**Kick-off: hand punch for card corners**

Print shops, badge offices and tag makers cut cards on a guillotine and are left with sharp, square corners. They need a plier-type punch, worked with one hand at the counter, that rounds one corner at a time.

What buyers expect:

- **Work:** PVC cards to ISO/IEC 7810 ID-1 (0.76 mm thick, corner radius 2.88 to 3.48 mm), photo prints, and aluminium tags up to 0.5 mm. The round must run into both edges without a nick. The tool must locate the corner itself, and a sheet only 0.1 mm thick must not slip past whatever locates it.
- **Effort:** at most 60 N for a PVC card and 130 N for an aluminium tag, measured 20 mm from the ends of the handles.
- **Abuse:** a 300 N squeeze on the shut, empty tool leaves no permanent bend.
- **Handling:** it reopens by itself, and nobody has to pick offcuts out of it.
- **Life:** 50,000 corners before the cutting edges need attention.
- **Size:** at most 200 mm long at any point of its travel, 95 mm across the open handles, and 260 g.
- **Surroundings:** indoors, in bare and sometimes damp hands.

We plan 50,000 a year, at a factory cost of no more than 9 euros.

The maker is a hand-tool works. It has no foundry and no dip line, and its presses move along one axis only. Assembly is by hand with simple fixtures, so any setting must be done with a gauge and not by eye.

Please come back with a layout, the reasons for it, and a plain statement of which targets it meets.

---

### What the corner and the hand ask for

A quarter circle of R3 is 4.7 mm long. In 0.5 mm aluminium at about 198 MPa shear strength it takes 4.7 × 0.5 × 198 ≈ 465 N. PVC at about 45 MPa takes 160 N.

The hand acts about 94 mm behind the main rivet, so 130 N has to yield 465 N plus spring and friction. I want a leverage of about 5.

The stroke is 6.5 mm: 1.8 mm of clearance below the card slot, 1.95 mm across it and 2.75 mm into the die, at the punch's leading points.

### Keeping the punch square while the handles swing

| Option | At the brief's limits | Result |
|---|---|---|
| Scissor jaws, punch 45.5 mm ahead of the rivet | 94 / 45.5 = 2.1; aluminium needs about 225 N | Too heavy |
| Scissor jaws, punch 18 mm ahead | Force is right, but the jaws turn 21° against each other | Punch can't run in a close guide |
| Parallel jaws, leverage 8 | Hand travel 52 mm, about 100 mm across when open | Too wide |
| **Parallel jaws, leverage 5.1 to 5.6** | Hand travel about 35 mm, 84 mm open | Taken |
| Solid handles | 60 mm² more section × 82 mm × 2 ≈ 77 g extra | Over 260 g |
| **Pressed channel handles** | About 230 g in all | Taken |

Each jaw hangs on a pivot screw in one handle and slides on a rivet in the other. The screw is 16.8 mm ahead of the main rivet and the slide rivet 16.5 mm behind. Both ends of a jaw therefore move in 3.25 mm, equal within 0.02 mm. Leverage no longer depends on where the punch sits.

At 130 N the punch sees 130 × 94 / 17.8 ≈ 690 N. The overhang raises this to about 1,300 N at a pivot screw (690 × 62 / 33.3) and leaves 600 N at a slide rivet. The main rivet carries about 2,000 N.

### A punch that floats

Each joint has 0.1 mm of play, so the two jaws can splay by 0.34°. A punch fixed to its jaw would move 17.7 × tan 0.34° ≈ 0.1 mm at its tip and strike a die only 0.045 mm away.

So the punch floats in a fork, and a guide block in the die jaw aligns it. The block also keys it by its groove. A low rib pushes the punch's shoulder 1.5 mm ahead of its axis, in line with the cut.

The punch has 0.015 mm a side in about 9.65 mm of guide. Leaning, it moves 0.015 × (1 + 2 × 1.95 / 9.65) = 0.021 mm at the die, which leaves 0.024 mm. At the tip, 2.75 mm further in, it moves 0.030 mm, which leaves 0.015 mm.

A ground, pressed-in bush would hold the guide closer. The cost aim rules it out: it adds a piece and two fitted surfaces. The guide is broached straight into the jaw.

### Finding the corner

A plate with a 90° V fills the card slot, and the card's edges meet on the punch's axis. The plate is 1.9 mm thick in a 1.95 mm slot, so at nominal sizes 0.1 mm paper can't pass. Its two screws have 0.2 mm of room each way, to set the V with a gauge. The die opening runs about 0.2 mm past the card's edges, so a smaller setting error leaves no nick.

### Return and stops

The spring has 1.2 mm wire, 10 mm outside diameter and five active coils, about 6 N/mm. Compressed 2.4 mm when open, it gives 14.5 N. Shut, it is 3.7 mm from solid.

Heels beside the main rivet stop the closing stroke. The ends of the tail slots stop the opening.

### Handles that cross

The inner handle's flat cheeks pass between the outer handle's, which step out 1.75 mm: one 1.5 mm sheet and 0.25 mm of play. The stress at the outer handle's throat is estimated at about 600 MPa, so mild steel is out. C45 at 36 HRC bears about 950 MPa.

### Pieces and processes

| Piece | Material | Process | What it asks of the shape |
|---|---|---|---|
| Die jaw | 42CrMo4, 30 HRC; tongue 52 HRC | Forge, temper, mill, broach, saw slot, size guide and die, harden tongue, blacken | 5° draft, stock on fitted faces |
| Punch jaw | C45, 46 HRC | Forge, mill, harden, blacken | Round-ended slots |
| Handles (2) | C45 strip, 1.5 mm | Press, pierce, harden, nickel plate | Inside radii of 2.25 mm |
| Grips (2) | TPE | Mould over the handle | Draft; a bare strip for the core |
| Punch | Tool steel O1, 58 HRC | Turn, mill, harden, grind | One straight groove |
| Card guide | S355 | Stamp, tap, grind one face, nickel plate | Webs of a thickness or more |
| Main rivet, slide rivets (2) | C10C; slide rivets case hardened | Cold head, nickel plate, roll over | Hollow soft end |
| Pivot screws (2) | 23MnB4, class 8.8 | Head, roll thread, harden, zinc plate | Plain shoulder |
| Spring | Spring steel | Coil, blacken | Closed ends |

With no foundry the jaws are forged, and with no dip line the grips are moulded. The presses have one axis, so the outer handle's eyes are wedged in by ramps in a second die.

Bought parts are two M2.5 × 4 cap screws (ISO 4762) and two M3.5 nuts (ISO 4032) with thread lock.

### Order of assembly

1. Mould the grips onto the plated handles.
2. Pass the inner handle through the outer one and set the main rivet and slide rivets.
3. Fit the card guide to the die jaw, set it with the gauge and lock its screws at 0.3 Nm.
4. Hook the punch into its fork, add the spring and enter the punch into its guide.
5. Slide both jaws between the cheeks, their open tail slots onto the slide rivets.
6. Fit the pivot screws from opposite sides and tighten the nuts to 1 Nm.
7. Grease the joints and oil the punch.

### Check against the brief

| Target | Verdict |
|---|---|
| Corner radius 2.88 to 3.48 mm | Met: 3.0 mm |
| Photo prints | To be tested; a die gap of 0.045 to 0.066 mm is wide for thin paper, and if the cut frays, guide and die must be closer |
| No nick at the edges | To be tested; the cut meets each edge at 10°, and the result depends on the gauge setting |
| 0.1 mm sheet is stopped | To be tested with the slot at its widest; nominal gap 0.05 mm. Slot and plate still need tolerances that keep it under 0.1 mm |
| PVC, 60 N | To be tested; 37 N without friction, about 45 N greased |
| Aluminium, 130 N | To be tested greased: (465 + 37) × 17.8 / 94 = 95 N without friction, about 115 N with it. Missed if the joints run dry, so the user needs a greasing interval, still to be worked out |
| 300 N, shut | To be tested; estimated 550 MPa against 950 |
| Reopens by itself | To be tested; about 8 N of preload with every joint at its loosest |
| Offcuts clear themselves | To be tested; the punch stops 0.8 mm or more inside the die's outer face, so later chips push out earlier ones |
| 50,000 corners | To be tested |
| Length 200 mm | Met: 170 mm open, about 177 mm shut |
| Width 95 mm | Met: 84 mm at its widest, open |
| Mass 260 g | To be tested; estimated 230 g |
| Damp hands | To be tested; the blackened jaws and the bare punch rely on oil |
| 50,000 a year | To be tested in a pilot run; every made piece has hard tooling |
| 9 euros | Not costed; pieces, finishes and assembly have to be priced before release. Served by pressed handles, one grip shape for both, and a guide without a bush |

Trade-offs I accept, and faults still open:

- A hand in the middle of the grips, about 70 mm behind the rivet, needs a third more force.
- The die gap opens to 0.066 mm when the cut pushes the punch back. With all tolerances at their limits it could range from 0.004 to 0.095 mm at the die's edge, so guide and die are gauged after hardening. Deeper in, the tip could then touch the wall; the die needs relief behind its edge, which isn't in the model yet.
- The jaws splay by an estimated 0.8° on aluminium. The float keeps this off the punch.
- Not accepted but open: on work it can't cut, such as a coin, the outer handle starts to bend at an estimated 200 N. Its throat must be made deeper, unless the buyer, still to be asked, rules such misuse out.

design.py (build123d, millimetres) builds the pieces and their assembly, and ends with product, the parts list, where each made piece names the folder of its shop programs. Its other words: bodies: what moves as one, the first standing still; joins: how the copies of a body hold; joints: a tree, each at 0 in the pose drawn; stops: copies that meet at the end of a range; loops: pins that close a linkage; springs: their two ends; order: each copy with the way it comes from, and how far; show: about six seconds of the product at work; stands: false if it is held, hung or bolted down; set: formed after fitting; along: threaded on before the wire is fixed; in_place: wound, tied or threaded where it sits; yearly: how many are made in a year; spec: the ratings, loads, sizes and flows of such a product; tolerances: datums, sizes and fits that matter, by piece.

FILE: design.py
from functools import cache
from math import asin, atan2, cos, degrees, hypot, radians, sin, sqrt, tan

from build123d import *


# Linkage. The main rivet is the origin; handles and jaws are drawn with their backs toward +y.
SCREW_X, SCREW_Y = -16.8, 9.8
SLIDER_X, SLIDER_Y = 16.5, 12.8  # almost as far behind as the screw is in front, which keeps the jaws parallel
STROKE, PLAY = 6.5, 0.1
SCREW_HOLE, MAIN_HOLE, SLIDER_HOLE = 5, 4.9, 3.8
TRACK_Y = SLIDER_Y - PLAY / 2  # spring and cut both load the outer flank of a tail's slot, so its play lies inward
THREAD_HOLE, MAIN_TENON_HOLE, SLIDER_TENON_HOLE = 3.6, 4, 2.5  # in the cheek that a shoulder bears on

# Handles
SHEET, EYE_R = 1.5, 5.3
SPINE_R = 2.5 * SHEET
SHANK_W, SIDE_PLAY, CROSS_PLAY = 8, 0.25, 0.25  # the jaws between the cheeks, and cheek over cheek
INSIDE = SHANK_W / 2 + SIDE_PLAY
OUTSIDE = INSIDE + SHEET
CROWN, CROWN_SLOPE = [(-30, 2), (56, 35.9), (120, 37.5)], 26.5  # two arcs along the back of the channel
BACK = [(-12.5, -2.4), (1.5, 10.7), (18.8, 21)]  # the cheek's edge from the eye to the spine
THROAT_R, NOTCH_R, SPINE_LEAN = 3, 2, 20  # its two hollow corners, and the spine's front edge
BELLY = [(4, -7.8), (22.5, 7)]  # the cheek's other edge, which runs on as the channel's rim
RIM = [(32, 15), (41, 19.3), (54, 24.7), (67, 29.9), (80, 33.5), (93, 35.3), (103, 36), (108, 36.8)]  # inside the grip
JOGGLE, JOGGLE_ANGLE = SHEET + CROSS_PLAY, 40
JOGGLE_R = SPINE_R - SHEET  # inside, as at the spine: the tightest bend that C45 strip takes
JOGGLE_LINES = [((-9.6, -7.9), 142), ((11.3, 8.3), -18.5)]  # a point and the heading of each edge of the raised field
ANCHOR_D, ANCHORS = 3, [(32, 20.5), (56, 29.3)]  # the grip runs through these holes in both cheeks
LOCATOR_D, LOCATORS = 2.5, (0.5, 0.8)  # holes for the pegs of die and mould, as shares of the crown's length

# Grips
SKIN, LINING, GRIP_EDGE_R = 1.1, 1.35, 1.3
GRIP_DRAFT = 1
REST_W, REST_END, PEG_L = 4.4, 106, 1.1  # a bare strip inside the spine, where the steel lies on the mould's core
GRIP_MOUTH, GRIP_LEAN = (25.9, 8.6), 9
GRIP_RIM = [(32.4, 13.8), (41, 18), (54, 23.4), (67, 28.6), (80, 32.3), (93, 34.1), (105, 35), (111, 36.4), (115, 40.5)]

# Jaws
DRAFT, STOCK, EDGE_R, CORNER_R = 5, 1, 1.5, 2.5
JAW_BACK, TAIL_X = 17.3, 22
HEEL_X, HEEL_Y = -7, STROKE / 2  # the heels of the two jaws meet when the tool is shut
TAIL = [(-13, 5.5), (HEEL_X - 2.5, HEEL_Y - STOCK), (HEEL_X + 3, HEEL_Y - STOCK), (0, 7), (TAIL_X, 8), (TAIL_X, JAW_BACK)]
TAPER_X = (-30.5, -26)  # head and nose narrow to the shank
SHANK_X, SHANK_R = -27, 1  # a small step where the forging's milled sides begin
HEAD_W, NOSE_W = 18, 14
HEAD_X, BLOCK_X = -54, -39.5
BLOCK_Y, STEP_Y, LIP_Y = -1.5, 5.3, 13
GUIDE_T, SLOT_PLAY = 1.9, 0.05  # the card guide fills the slot, so that paper can't pass it
SLOT_X, DIE_Y, SLOT_H = -36, 10.4, GUIDE_T + SLOT_PLAY  # x of the centre of the slot's round root
NOSE_X, NOSE_Y = -51, 11.3
LUG_X, LUG_Y, LUG_R = -24.5, 4.5, SHANK_R
RIB_X, RIB_W, RIB_Y = -47, 0.5, NOSE_Y - 0.3  # a rib across the nose pushes the punch in line with the cut
SEAT_X, SEAT_Y, SEAT_R = -41, JAW_BACK - 0.5, 10  # milled seat of the punch's cap

# Punch and card guide
PUNCH_X, BORE, CAP_L = -45.5, 8, 4
CUT_R, RUN_OUT = 3, 10  # corner of an ISO/IEC 7810 ID-1 card, and the angle at which the cut leaves its edges
GUIDE_GAP, CUT_GAP = 0.015, 0.045  # a side: a punch that leans in its guide still clears the die
OPENING_BAND = [-0.015, 0.015]  # guide and die, gauged after hardening: the punch runs in the tightest guide, and clears the die from the widest
PUNCH_D, CUT_X = BORE - 2 * GUIDE_GAP, -CUT_R * sqrt(2)  # the card's edges meet on the punch's axis
PUNCH_TIP, SHEAR = 17.7, 10  # length from the shoulder, and slope of the cutting end
FORK_W, NECK_D, NECK_L, NECK_R = 5.5, 5, SEAT_Y - RIB_Y + 0.3, 0.2  # the punch floats in a fork
LEAD_IN = 0.3  # at the mouth of the punch's guide
GUIDE_R, GUIDE_EYE = 1, 8.6
WING = [(-56, 13), (-45.5, 13), (-38, 10), (-36.3, 10)]  # x and half the width
FIXINGS = [(-39.5, 5.2), (-39.5, -5.2)]  # x and z of two sunk screws that draw the guide onto the die's face
FIX_D, FIX_L, FIX_HEAD, FIX_SOCKET = 2.5, 4, (4.5, 2.5), (2, 1.1)  # ISO 4762 M2.5 x 4
FIX_HOLE, FIX_BORE, FIX_Y = 2.9, 5, DIE_Y + 2  # with room to set the guide true to the die
FIX_END, FIX_POINT = DIE_Y - SLOT_H - 0.3, 0.3 * FIX_HOLE  # the holes run on past the screws' tips

# Spring
SPRING_X, SPRING_D, WIRE, COILS = -32.5, 10, 1.2, 5
POCKET_D, POCKET_DEPTH, SPRING_FREE = 10.4, 1, 21
SPRING_L = STEP_Y + NOSE_Y + 2 * POCKET_DEPTH

# Fasteners
THREAD, PITCH, THREAD_L, POINT = 3.5, 0.6, 5.2, 0.4
SHOULDER_L, PILOT_L = OUTSIDE + INSIDE, 0.6  # the far cheek sits on a plain pilot under the shoulder
SCREW_HEAD, SCREW_HEAD_R = (6.5, 2.3), 1.4
RECESS_L, RECESS_W, RECESS_DEPTH = 3.6, 0.9, 1.6  # a cross recess with straight wings
RECESS_CONE = (2.6, 1.2)  # room for the driver's core, across its mouth and its floor
NUT_AF, NUT_H = 6, 2.8  # ISO 4032 M3.5
MAIN_HEAD, SLIDER_HEAD, HEAD_RIM = (8, 2), (6.2, 1.6), 0.4
TUBE_WALL, TUBE_DEPTH, ROLL_R = 0.45, 0.6, 0.55  # the hollow end of a rivet

MID = WING[0][1]
UP, DOWN = (Align.CENTER, Align.CENTER, Align.MIN), (Align.CENTER, Align.CENTER, Align.MAX)


def toward(angle, length=1):
    return Vector(length, 0).rotate(Axis.Z, angle)


def across(y):
    """The plane square to the punch at y."""
    return Plane((0, y, 0), x_dir=(1, 0, 0), z_dir=(0, 1, 0))


def crown():
    with BuildLine() as line:
        first = TangentArc(CROWN[:2], tangent=toward(CROWN_SLOPE))
        TangentArc(CROWN[1:], tangent=first % 1)
    return line.wire()


def channel(inset, taper=0, depth=35):
    """The solid that the channel's outer face bounds, moved in by inset."""
    path, half = crown(), OUTSIDE - inset
    foot = half + (depth - inset) * tan(radians(taper))
    with BuildPart() as body:
        with BuildSketch(Plane(path @ 0, x_dir=(0, 0, 1), z_dir=path % 0)) as section:
            Polygon((-half, inset), (half, inset), (foot, depth), (-foot, depth), align=None)
            fillet(section.vertices().group_by(Axis.Y)[0], SPINE_R - inset)
        sweep(path=path)
    return body.part


def raised_field(inset, lines):
    """The solid that the joggled cheeks of the outer handle bound, moved in by inset."""
    low, high = OUTSIDE - inset, OUTSIDE + JOGGLE - inset
    edge = inset * tan(radians(JOGGLE_ANGLE / 2))
    toe = edge - JOGGLE / tan(radians(JOGGLE_ANGLE))
    with BuildPart() as field:
        for (point, heading), mode in zip(lines, (Mode.ADD, Mode.INTERSECT)):
            with BuildSketch(Plane(point, x_dir=toward(heading - 90), z_dir=-toward(heading))) as step:
                Polygon((-5, 0), (50, 0), (50, high), (edge, high), (toe, low), (-5, low), align=None)
                fillet(step.vertices().sort_by_distance((edge, high))[0], JOGGLE_R + SHEET - inset)
                fillet(step.vertices().sort_by_distance((toe, low))[0], JOGGLE_R + inset)
                mirror(about=Plane.XZ)
            extrude(amount=30, both=True, mode=mode)
    return field.part


def handle_form(inset, joggles, depth=35):
    plain = channel(inset, depth=depth)
    return plain + raised_field(inset, joggles) if joggles else plain


def handle_outline():
    under, ahead, over = (Vector(SCREW_X, -SCREW_Y) + toward(a, EYE_R) for a in (-80, 180, 108))
    notch = toward(90 + SPINE_LEAN, 6) + BACK[-1]
    with BuildSketch() as outline:
        with BuildLine():
            ThreePointArc(over, ahead, under)
            belly = ThreePointArc(under, *BELLY)
            Spline(BELLY[-1], *RIM, tangents=[belly % 1, Vector(RIM[-1]) - RIM[-2]])
            Polyline(RIM[-1], (RIM[-1][0], 45), (notch.X, 45), notch, BACK[-1])
            ThreePointArc(*BACK)
            Line(BACK[0], over)
        make_face()
        fillet(outline.vertices().sort_by_distance(BACK[0])[0], THROAT_R)
        fillet(outline.vertices().sort_by_distance(BACK[-1])[0], NOTCH_R)
    return outline.sketch


def cheek_holes(joggles):
    """Place and diameter of each hole, on the outer face of its cheek."""
    main_z, main_end = (OUTSIDE + JOGGLE, MAIN_TENON_HOLE) if joggles else (OUTSIDE, MAIN_HOLE)
    return [((SCREW_X, -SCREW_Y, -OUTSIDE), SCREW_HOLE), ((SCREW_X, -SCREW_Y, OUTSIDE), THREAD_HOLE),
            ((0, 0, -main_z), MAIN_HOLE), ((0, 0, main_z), main_end),
            ((SLIDER_X, SLIDER_Y, OUTSIDE), SLIDER_HOLE), ((SLIDER_X, SLIDER_Y, -OUTSIDE), SLIDER_TENON_HOLE),
            *[((x, y, z), ANCHOR_D) for x, y in ANCHORS for z in (OUTSIDE, -OUTSIDE)]]


def handle(joggles):
    with BuildPart() as part:
        extrude(handle_outline(), amount=10, both=True)
        add(handle_form(0, joggles), mode=Mode.INTERSECT)
        add(handle_form(SHEET, joggles), mode=Mode.SUBTRACT)
        for place, d in cheek_holes(joggles):
            with Locations(place):
                Hole(d / 2, 2 * SHEET)
        with Locations([Plane(crown() @ share, z_dir=toward(90 + GRIP_LEAN)) for share in LOCATORS]):
            Hole(LOCATOR_D / 2, 2 * SHEET)
    return part.part


@cache
def make_inner_handle():
    return handle([])


def make_outer_handle():
    return handle(JOGGLE_LINES)


def core_rest():
    """The rib of the mould's core that carries the spine; it stands on into the locating holes as pegs."""
    with BuildPart() as rest:
        with Locations(Pos(REST_END, RIM[-1][1]) * Rot(0, 0, GRIP_LEAN)):
            Box(100, 60, REST_W, align=(Align.MAX, Align.CENTER, Align.CENTER))
        add(channel(SHEET - PEG_L), mode=Mode.INTERSECT)
    return rest.part


def grip_skin():
    """The grip, with the steel's room still filled."""
    top = toward(90 + GRIP_LEAN, 40) + GRIP_MOUTH
    with BuildPart() as skin:
        with BuildSketch():
            with BuildLine():
                Spline(GRIP_MOUTH, *GRIP_RIM)
                Polyline(GRIP_RIM[-1], (GRIP_RIM[-1][0], top.Y), top, GRIP_MOUTH)
            make_face()
        extrude(amount=10, both=True)
        add(channel(-SKIN, GRIP_DRAFT), mode=Mode.INTERSECT)
        add(channel(SHEET + LINING, GRIP_DRAFT), mode=Mode.SUBTRACT)
        rim = skin.faces().filter_by(GeomType.EXTRUSION)[0]
        fillet(rim.edges().filter_by(lambda e: e.bounding_box().size.X > 0.01), GRIP_EDGE_R)
        add(core_rest(), mode=Mode.SUBTRACT)
    return skin.part


def make_grip():
    with BuildPart() as grip:
        add(grip_skin())
        add(make_inner_handle(), mode=Mode.SUBTRACT)
    return grip.part


def forging(outline, width):
    """A jaw as it leaves the dies, parted at z = 0: wide in front, with stock on the sides of its shank."""
    wide, narrow = width / 2, SHANK_W / 2 + STOCK
    with BuildPart() as forged:
        with BuildSketch() as side:
            Polygon(*outline, align=None)
            fillet(side.vertices(), CORNER_R)
        extrude(amount=wide + 0.1)
        draft(forged.faces().filter_by(Plane.XY, reverse=True), Plane.XY, DRAFT)
        with BuildSketch(Plane.XZ) as plan:
            Polygon((-60, 0), (30, 0), (30, narrow), (TAPER_X[1], narrow), (TAPER_X[0], wide), (-60, wide), align=None)
            fillet(plan.vertices().filter_by_position(Axis.X, *TAPER_X), 2 * EDGE_R)
        extrude(amount=30, both=True, mode=Mode.INTERSECT)
        top = forged.faces().filter_by(lambda f: f.normal_at().Z > 0.3)
        fillet(forged.edges().filter_by(lambda e: sum(e in f.edges() for f in top) == 1), EDGE_R)
        mirror(about=Plane.XY)
    return forged.part


def die_forging():
    extra = 1.5 * STOCK  # the draft takes more from the tall faces of the head
    front, inner, rear, step = HEAD_X - extra, BLOCK_Y - extra, BLOCK_X + extra, STEP_Y - extra
    head = [(front, LIP_Y), (front, inner), (rear, inner), (rear, step), (SHANK_X - 1, step), (LUG_X, TAIL[0][1])]
    return forging([*head, *TAIL, (TAPER_X[0], JAW_BACK)], HEAD_W + 2 * STOCK)


def punch_forging():
    inner, lug = NOSE_Y - 1.5 * STOCK, LUG_X - STOCK
    return forging([(NOSE_X, inner), (lug, inner), (lug, LUG_Y), *TAIL, (NOSE_X, JAW_BACK)], NOSE_W)


def shank_cuts():
    """What is machined from both jaws: the shank's sides, the heel, the pivot hole and the tail's slot."""
    with BuildPart() as cuts:
        with Locations((SHANK_X, 0, SHANK_W / 2)):
            Box(60, 50, 10, align=(Align.MIN, Align.CENTER, Align.MIN))
        fillet(cuts.edges().filter_by(Axis.Y), SHANK_R)
        mirror(about=Plane.XY)
        with BuildSketch():
            with Locations((HEEL_X, HEEL_Y)):
                Rectangle(10, 5, align=(Align.CENTER, Align.MAX))
            with Locations((SCREW_X, SCREW_Y)):
                Circle(SCREW_HOLE / 2)
            SlotCenterPoint((TAIL_X, TRACK_Y), (SLIDER_X, TRACK_Y), SLIDER_HOLE)  # the rivet meets its end when open
        extrude(amount=SHANK_W / 2, both=True)
    return cuts.part


def punch_section(gap=0):
    """A round bar with a groove for the card's corner, grown by gap. The groove's flanks flare away from the card's edges."""
    radius, flank = CUT_R + CUT_GAP - gap, 45 + RUN_OUT
    apex = Vector(CUT_X + radius / sin(radians(flank)), 0)
    with BuildSketch() as groove:
        Polygon(apex, apex + toward(180 - flank, 20), apex + toward(180 + flank, 20), align=None)
        fillet(groove.vertices().sort_by(Axis.X)[-1], radius)
    with BuildSketch() as section:
        Circle(PUNCH_D / 2 + gap)
        add(groove.sketch, mode=Mode.SUBTRACT)
    return section.sketch


def make_die_jaw():
    with BuildPart() as jaw:
        add(die_forging())
        add(shank_cuts(), mode=Mode.SUBTRACT)
        with BuildSketch() as faces:  # the head's faces and the card slot
            Polygon((HEAD_X, 20), (-60, 20), (-60, -5), (SCREW_X, -5), (SCREW_X, STEP_Y),
                    (BLOCK_X, STEP_Y), (BLOCK_X, BLOCK_Y), (HEAD_X, BLOCK_Y), align=None)
            fillet(faces.vertices().sort_by_distance((BLOCK_X, STEP_Y))[0], SHANK_R)
            SlotCenterPoint((HEAD_X, DIE_Y - SLOT_H / 2), (SLOT_X, DIE_Y - SLOT_H / 2), SLOT_H)
        extrude(amount=HEAD_W, both=True, mode=Mode.SUBTRACT)
        Box(120, 40, HEAD_W, mode=Mode.INTERSECT)
        for y, gap in ((BLOCK_Y, GUIDE_GAP), (DIE_Y, CUT_GAP)):  # the punch's guide, then the die
            with BuildSketch(across(y)), Locations((PUNCH_X, 0)):
                add(punch_section(gap))
            extrude(amount=20, mode=Mode.SUBTRACT)
        chamfer(jaw.faces().sort_by(Axis.Y)[0].inner_wires().edges(), LEAD_IN)
        for y, d in ((FIX_END, FIX_HOLE), (FIX_Y, FIX_BORE)):
            with BuildSketch(across(y)), Locations(FIXINGS):
                Circle(d / 2)
            extrude(amount=10, mode=Mode.SUBTRACT)
        with Locations(across(FIX_END)), Locations(FIXINGS):
            Cone(0, FIX_HOLE / 2, FIX_POINT, align=DOWN, mode=Mode.SUBTRACT)
        with BuildSketch(across(STEP_Y)), Locations((SPRING_X, 0)):
            Circle(POCKET_D / 2)
        extrude(amount=POCKET_DEPTH, mode=Mode.SUBTRACT)
    return jaw.part


def make_punch_jaw():
    with BuildPart() as jaw:
        add(punch_forging())
        add(shank_cuts(), mode=Mode.SUBTRACT)
        with BuildSketch():  # the nose's face ahead of the rib, behind it and on it, and the cap's seat
            for end, length, y in ((RIB_X - RIB_W / 2, 10, NOSE_Y), (LUG_X, LUG_X - RIB_X - RIB_W / 2, NOSE_Y), (LUG_X, 30, RIB_Y)):
                with Locations((end, y)):
                    RectangleRounded(length, 10, LUG_R, align=Align.MAX)
            SlotCenterPoint((NOSE_X, SEAT_Y + SEAT_R), (SEAT_X, SEAT_Y + SEAT_R), 2 * SEAT_R)
        extrude(amount=NOSE_W, both=True, mode=Mode.SUBTRACT)
        with BuildSketch(across(RIB_Y)):
            SlotCenterPoint((NOSE_X, 0), (PUNCH_X, 0), FORK_W)
        extrude(amount=10, mode=Mode.SUBTRACT)
        with BuildSketch(across(NOSE_Y)), Locations((SPRING_X, 0)):
            Circle(POCKET_D / 2)
        extrude(amount=POCKET_DEPTH, mode=Mode.SUBTRACT)
    return jaw.part


def make_punch():
    """Along z, with the shoulder that the jaw pushes at z = 0 and the groove toward -x."""
    with BuildPart() as punch:
        with BuildSketch(Plane.XY.offset(PUNCH_TIP)):
            add(punch_section())
        extrude(amount=-(PUNCH_TIP + NECK_L + CAP_L))
        with BuildSketch(Plane.XZ), Locations((NECK_D / 2, 0)):
            RectangleRounded(BORE, NECK_L, NECK_R, align=(Align.MIN, Align.MAX))
        revolve(mode=Mode.SUBTRACT)
        horn = -BORE / 2 / sqrt(2)
        split(bisect_by=Plane((horn, 0, PUNCH_TIP), z_dir=Vector(0, 0, 1).rotate(Axis.Y, SHEAR)), keep=Keep.BOTTOM)
    return punch.part


def make_card_guide():
    """Flat, about the punch's axis, where the edges of its square V meet."""
    half = [(x - PUNCH_X, w) for x, w in WING]
    with BuildPart() as guide:
        with BuildSketch() as blank:
            Polygon(*[(x, -w) for x, w in half], *half[::-1], align=None)
            Polygon((0, 0), (-20, 20), (-20, -20), align=None, mode=Mode.SUBTRACT)
            Circle(GUIDE_EYE / 2, mode=Mode.SUBTRACT)
            fillet(blank.vertices().filter_by(lambda v: abs(v.Y) > 1), GUIDE_R)
            with Locations([(x - PUNCH_X, z) for x, z in FIXINGS]):
                Circle(FIX_D / 2, mode=Mode.SUBTRACT)
        extrude(amount=GUIDE_T)
    return guide.part


def make_guide_screw():
    (d, h), (key, depth) = FIX_HEAD, FIX_SOCKET
    with BuildPart() as screw:
        Cylinder(d / 2, h, align=UP)
        Cylinder(FIX_D / 2, FIX_L, align=DOWN)
        chamfer([screw.edges().sort_by(Axis.Z)[end] for end in (0, -1)], FIX_D / 10)
        with BuildSketch(Plane.XY.offset(h)):
            RegularPolygon(key / 2, 6, major_radius=False)
        extrude(amount=-depth, mode=Mode.SUBTRACT)
    return screw.part


def make_spring():
    with BuildPart() as spring:
        Cylinder(SPRING_D / 2, SPRING_L, align=UP)
        Hole(SPRING_D / 2 - WIRE)
    return spring.part


def rivet(head, hole, tenon_hole, grip, tube):
    """Head above z = 0. The shoulder bears inside the far cheek, so the joint stays free.
    The hollow end is rolled over that cheek; before it is set, it stands out by tube."""
    (d, h), body, tenon = head, (hole - PLAY) / 2, (tenon_hole - PLAY) / 2
    bore, shoulder = tenon - TUBE_WALL, SHEET - grip
    with BuildPart() as part:
        with BuildSketch(Plane.XZ):
            with BuildLine():
                TangentArc((0, h), (d / 2, HEAD_RIM), tangent=(1, 0))
                Polyline((d / 2, HEAD_RIM), (d / 2, 0), (body, 0), (body, shoulder), (tenon, shoulder), (tenon, -grip))
                if tube:
                    Polyline((tenon, -grip), (tenon, -grip - tube), (bore, -grip - tube), (bore, -grip))
                else:
                    Line((tenon, -grip), (bore + 2 * ROLL_R, -grip))
                    RadiusArc((bore + 2 * ROLL_R, -grip), (bore, -grip), ROLL_R)
                Polyline((bore, -grip), (0, TUBE_DEPTH - grip), (0, h))
            make_face()
        revolve()
    return part.part


def make_main_rivet(tube=None):
    return rivet(MAIN_HEAD, MAIN_HOLE, MAIN_TENON_HOLE, 2 * (OUTSIDE + JOGGLE), tube)


def make_slide_rivet(tube=None):
    return rivet(SLIDER_HEAD, SLIDER_HOLE, SLIDER_TENON_HOLE, 2 * OUTSIDE, tube)


def recess():
    with BuildSketch() as cross:
        Rectangle(RECESS_L, RECESS_W)
        Rectangle(RECESS_W, RECESS_L)
    return cross.sketch


def make_pivot_screw():
    """The jaw turns on the plain shoulder, and the nut clamps only the far cheek against it."""
    d, h = SCREW_HEAD
    with BuildPart() as screw:
        Cylinder(d / 2, h, align=UP)
        fillet(screw.edges().sort_by(Axis.Z)[-1], SCREW_HEAD_R)
        Cylinder((SCREW_HOLE - PLAY) / 2, SHOULDER_L, align=DOWN)
        Cylinder(THREAD / 2, SHOULDER_L + THREAD_L, align=DOWN)
        chamfer(screw.edges().sort_by(Axis.Z)[0], POINT)
        with BuildSketch(Plane.XY.offset(h)):
            add(recess())
        extrude(amount=-RECESS_DEPTH, mode=Mode.SUBTRACT)
        with Locations((0, 0, h)):
            Cone(RECESS_CONE[1] / 2, RECESS_CONE[0] / 2, RECESS_DEPTH, align=DOWN, mode=Mode.SUBTRACT)
    return screw.part


def make_nut():
    with BuildPart() as nut:
        Cylinder(NUT_AF / 2 + 0.5, NUT_H, align=UP)
        chamfer(nut.edges().filter_by(GeomType.CIRCLE), 0.4)
        with BuildSketch():
            RegularPolygon(NUT_AF / 2, 6, major_radius=False)
        extrude(amount=NUT_H, mode=Mode.INTERSECT)
        Hole(THREAD / 2)
    return nut.part

if __name__ == "__main__":
    flip, along_y = Rot(180, 0, 0), Rot(-90, 0, 0)
    upper = Pos(0, 0, MID)
    lower = upper * flip
    grip, screw, nut, slider, fixing = make_grip(), make_pivot_screw(), make_nut(), make_slide_rivet(), make_guide_screw()
    assembly = Compound(children=[
        upper * make_die_jaw(),  # Die jaw-1
        lower * make_punch_jaw(),  # Punch jaw-1
        lower * make_outer_handle(),  # Outer handle-1
        upper * make_inner_handle(),  # Inner handle-1
        *[side * grip for side in (lower, upper)],  # Grip
        upper * Pos(PUNCH_X, -RIB_Y) * along_y * make_punch(),  # Punch-1
        upper * Pos(PUNCH_X, DIE_Y - GUIDE_T) * along_y * make_card_guide(),  # Card guide-1
        *[upper * Pos(x, FIX_Y, z) * along_y * fixing for x, z in FIXINGS],  # Guide screw
        upper * Pos(SPRING_X, -NOSE_Y - POCKET_DEPTH) * along_y * make_spring(),  # Spring-1
        upper * Pos(0, 0, OUTSIDE + JOGGLE) * make_main_rivet(),  # Main rivet-1
        *[side * Pos(SLIDER_X, SLIDER_Y, OUTSIDE) * slider for side in (lower, upper)],  # Slide rivet
        *[side * Pos(SCREW_X, -SCREW_Y, -OUTSIDE) * flip * screw for side in (lower, upper)],  # Pivot screw
        *[side * Pos(SCREW_X, -SCREW_Y, OUTSIDE) * nut for side in (lower, upper)],  # Nut
    ])

# The turn of one handle against the other over the stroke
SQUEEZE = 2 * degrees(atan2(SCREW_Y, -SCREW_X) - asin((SCREW_Y - STROKE / 2) / hypot(SCREW_X, SCREW_Y)))
X, Y, Z = Vector(1, 0, 0), Vector(0, 1, 0), Vector(0, 0, 1)

product = {
    "name": "Plier punch for card corners, R3",
    "yearly": 50000,
    "pieces": {
        "Die jaw": {"folder": "die_jaw", "material": "alloy steel 42CrMo4", "finish": "blackened steel"},
        "Punch jaw": {"folder": "punch_jaw", "material": "steel C45", "finish": "blackened steel"},
        "Outer handle": {"folder": "outer_handle", "material": "steel C45", "finish": "nickel"},  # soft-annealed strip, hardened after pressing
        "Inner handle": {"folder": "inner_handle", "material": "steel C45", "finish": "nickel"},
        "Grip": {"folder": "grip", "material": "TPE", "finish": "#06164e plastic"},
        "Punch": {"folder": "punch", "material": "tool steel O1", "finish": "steel"},
        "Card guide": {"folder": "card_guide", "material": "structural steel S355", "finish": "nickel"},
        "Guide screw": {"bought": "ISO4762 M2.5x4"},
        "Spring": {"folder": "spring", "material": "spring steel", "finish": "blackened steel"},
        "Main rivet": {"folder": "main_rivet", "material": "cold-heading steel C10C", "finish": "nickel", "set": True},
        "Slide rivet": {"folder": "slide_rivet", "material": "cold-heading steel C10C", "finish": "nickel", "set": True},
        "Pivot screw": {"folder": "pivot_screw", "material": "bolt steel 23MnB4", "finish": "zinc steel",
                        "threads": [{"male": True, "d": THREAD, "pitch": PITCH, "from": [0, 0, -SHOULDER_L - PILOT_L - PITCH], "to": [0, 0, -SHOULDER_L - THREAD_L]}]},
        "Nut": {"bought": "hexagon nut ISO 4032 M3.5, thread lock", "material": "zinc steel", "finish": "zinc steel", "grams": 0.5,
                "threads": [{"male": False, "d": THREAD, "pitch": PITCH, "from": [0, 0, 0], "to": [0, 0, NUT_H]}]},
    },
    "bodies": {
        "die jaw": ["Die jaw-1", "Card guide-1", "Guide screw-1", "Guide screw-2"],
        "outer handle": ["Outer handle-1", "Grip-1", "Main rivet-1", "Slide rivet-1", "Pivot screw-1", "Nut-1"],
        "inner handle": ["Inner handle-1", "Grip-2", "Slide rivet-2", "Pivot screw-2", "Nut-2"],
        "punch jaw": ["Punch jaw-1"],
        "punch": ["Punch-1"],
    },
    "joins": [
        ["Grip-1", "Outer handle-1", "overmould"], ["Grip-2", "Inner handle-1", "overmould"],
        ["Main rivet-1", "Outer handle-1", "stake"], ["Slide rivet-1", "Outer handle-1", "stake"], ["Slide rivet-2", "Inner handle-1", "stake"],
    ],
    "joints": [
        {"name": "die pivot", "type": "hinge", "on": "die jaw", "moves": "outer handle", "at": [SCREW_X, SCREW_Y, MID], "axis": Z, "range": [0, SQUEEZE / 2]},
        {"name": "squeeze", "type": "hinge", "on": "outer handle", "moves": "inner handle", "at": [0, 0, MID], "axis": -Z, "range": [0, SQUEEZE]},
        {"name": "punch pivot", "type": "hinge", "on": "inner handle", "moves": "punch jaw", "at": [SCREW_X, -SCREW_Y, MID], "axis": Z, "range": [0, SQUEEZE / 2]},
        {"name": "stroke", "type": "slide", "on": "die jaw", "moves": "punch", "at": [PUNCH_X, BLOCK_Y, MID], "axis": Y, "range": [0, STROKE]},
    ],
    "loops": [
        {"between": ["die jaw", "inner handle"], "type": "slot", "at": [SLIDER_X, SLIDER_Y, MID], "axis": Z, "along": X},
        {"between": ["punch jaw", "outer handle"], "type": "slot", "at": [SLIDER_X, -SLIDER_Y, MID], "axis": Z, "along": X},
        {"between": ["punch jaw", "punch"], "type": "slot", "at": [RIB_X, -RIB_Y, MID], "axis": Z, "along": X},
    ],
    "stops": [
        {"joint": "squeeze", "at": 0, "between": ["Slide rivet-2", "Die jaw-1"]},
        {"joint": "squeeze", "at": 0, "between": ["Slide rivet-1", "Punch jaw-1"]},
        {"joint": "squeeze", "at": SQUEEZE, "between": ["Punch jaw-1", "Die jaw-1"]},
    ],
    "springs": [{"copy": "Spring-1", "from": ["punch jaw", [SPRING_X, -NOSE_Y - POCKET_DEPTH, MID]], "to": ["die jaw", [SPRING_X, STEP_Y + POCKET_DEPTH, MID]]}],
    "order": [
        {"put": ["Outer handle-1"]},
        {"put": ["Grip-1"], "in_place": "poured"},  # each grip is injection moulded onto its handle
        {"group": "inner", "steps": [{"put": ["Inner handle-1"]}, {"put": ["Grip-2"], "in_place": "poured"}]},
        {"put": ["@inner"], "from": toward(22), "travel": 60},
        {"put": ["Main rivet-1", "Slide rivet-2"], "from": Z, "travel": 25},
        {"put": ["Slide rivet-1"], "from": -Z, "travel": 25},
        {"group": "plunger", "steps": [
            {"put": ["Punch jaw-1"]},
            {"put": ["Punch-1"], "from": -X, "travel": 15},
            {"put": ["Spring-1"], "from": Y, "travel": 25}]},
        {"group": "jaws", "steps": [
            {"put": ["Die jaw-1"]},
            {"put": ["Card guide-1"], "from": -X, "travel": 25},
            {"put": ["Guide screw-1", "Guide screw-2"], "from": Y, "travel": 15},  # locked at 0.3 Nm, with a gauge that sets the V to the die
            {"put": ["@plunger"], "from": -Y, "travel": 20}]},
        {"put": ["@jaws"], "from": -X, "travel": 50},
        {"put": ["Pivot screw-1"], "from": Z, "travel": 20},
        {"put": ["Pivot screw-2"], "from": -Z, "travel": 20},
        {"put": ["Nut-1"], "from": -Z, "travel": 10},  # both to 1 Nm
        {"put": ["Nut-2"], "from": Z, "travel": 10},
    ],
    "show": [{"move": {"squeeze": SQUEEZE}, "seconds": 1.8}, {"move": {"squeeze": 0}, "seconds": 1.2}] * 2,
    "stands": False,
    "tolerances": {  # the punch's fit in its guide, and the die's edge
        "Die jaw": {"datums": [[HEAD_X + 2, DIE_Y, 0], [PUNCH_X + BORE / 2, 3, 0], [SCREW_X, SCREW_Y, 0]],
                    "features": [{"at": [PUNCH_X + BORE / 2, 3, 0], "size": OPENING_BAND},
                                 {"at": [PUNCH_X + CUT_X + CUT_R, DIE_Y + 1, 0], "size": OPENING_BAND}]},
        "Punch": {"features": [{"at": [PUNCH_D / 2, 0, 10], "size": "h6"}]}},
    "spec": {"size": [170, 84, None], "work": [{"drive": "squeeze", "by": "hand", "out": "stroke", "travel": STROKE, "newtons": 465}],
             "loads": [{"joint": "squeeze", "newtons": 130}]},
}
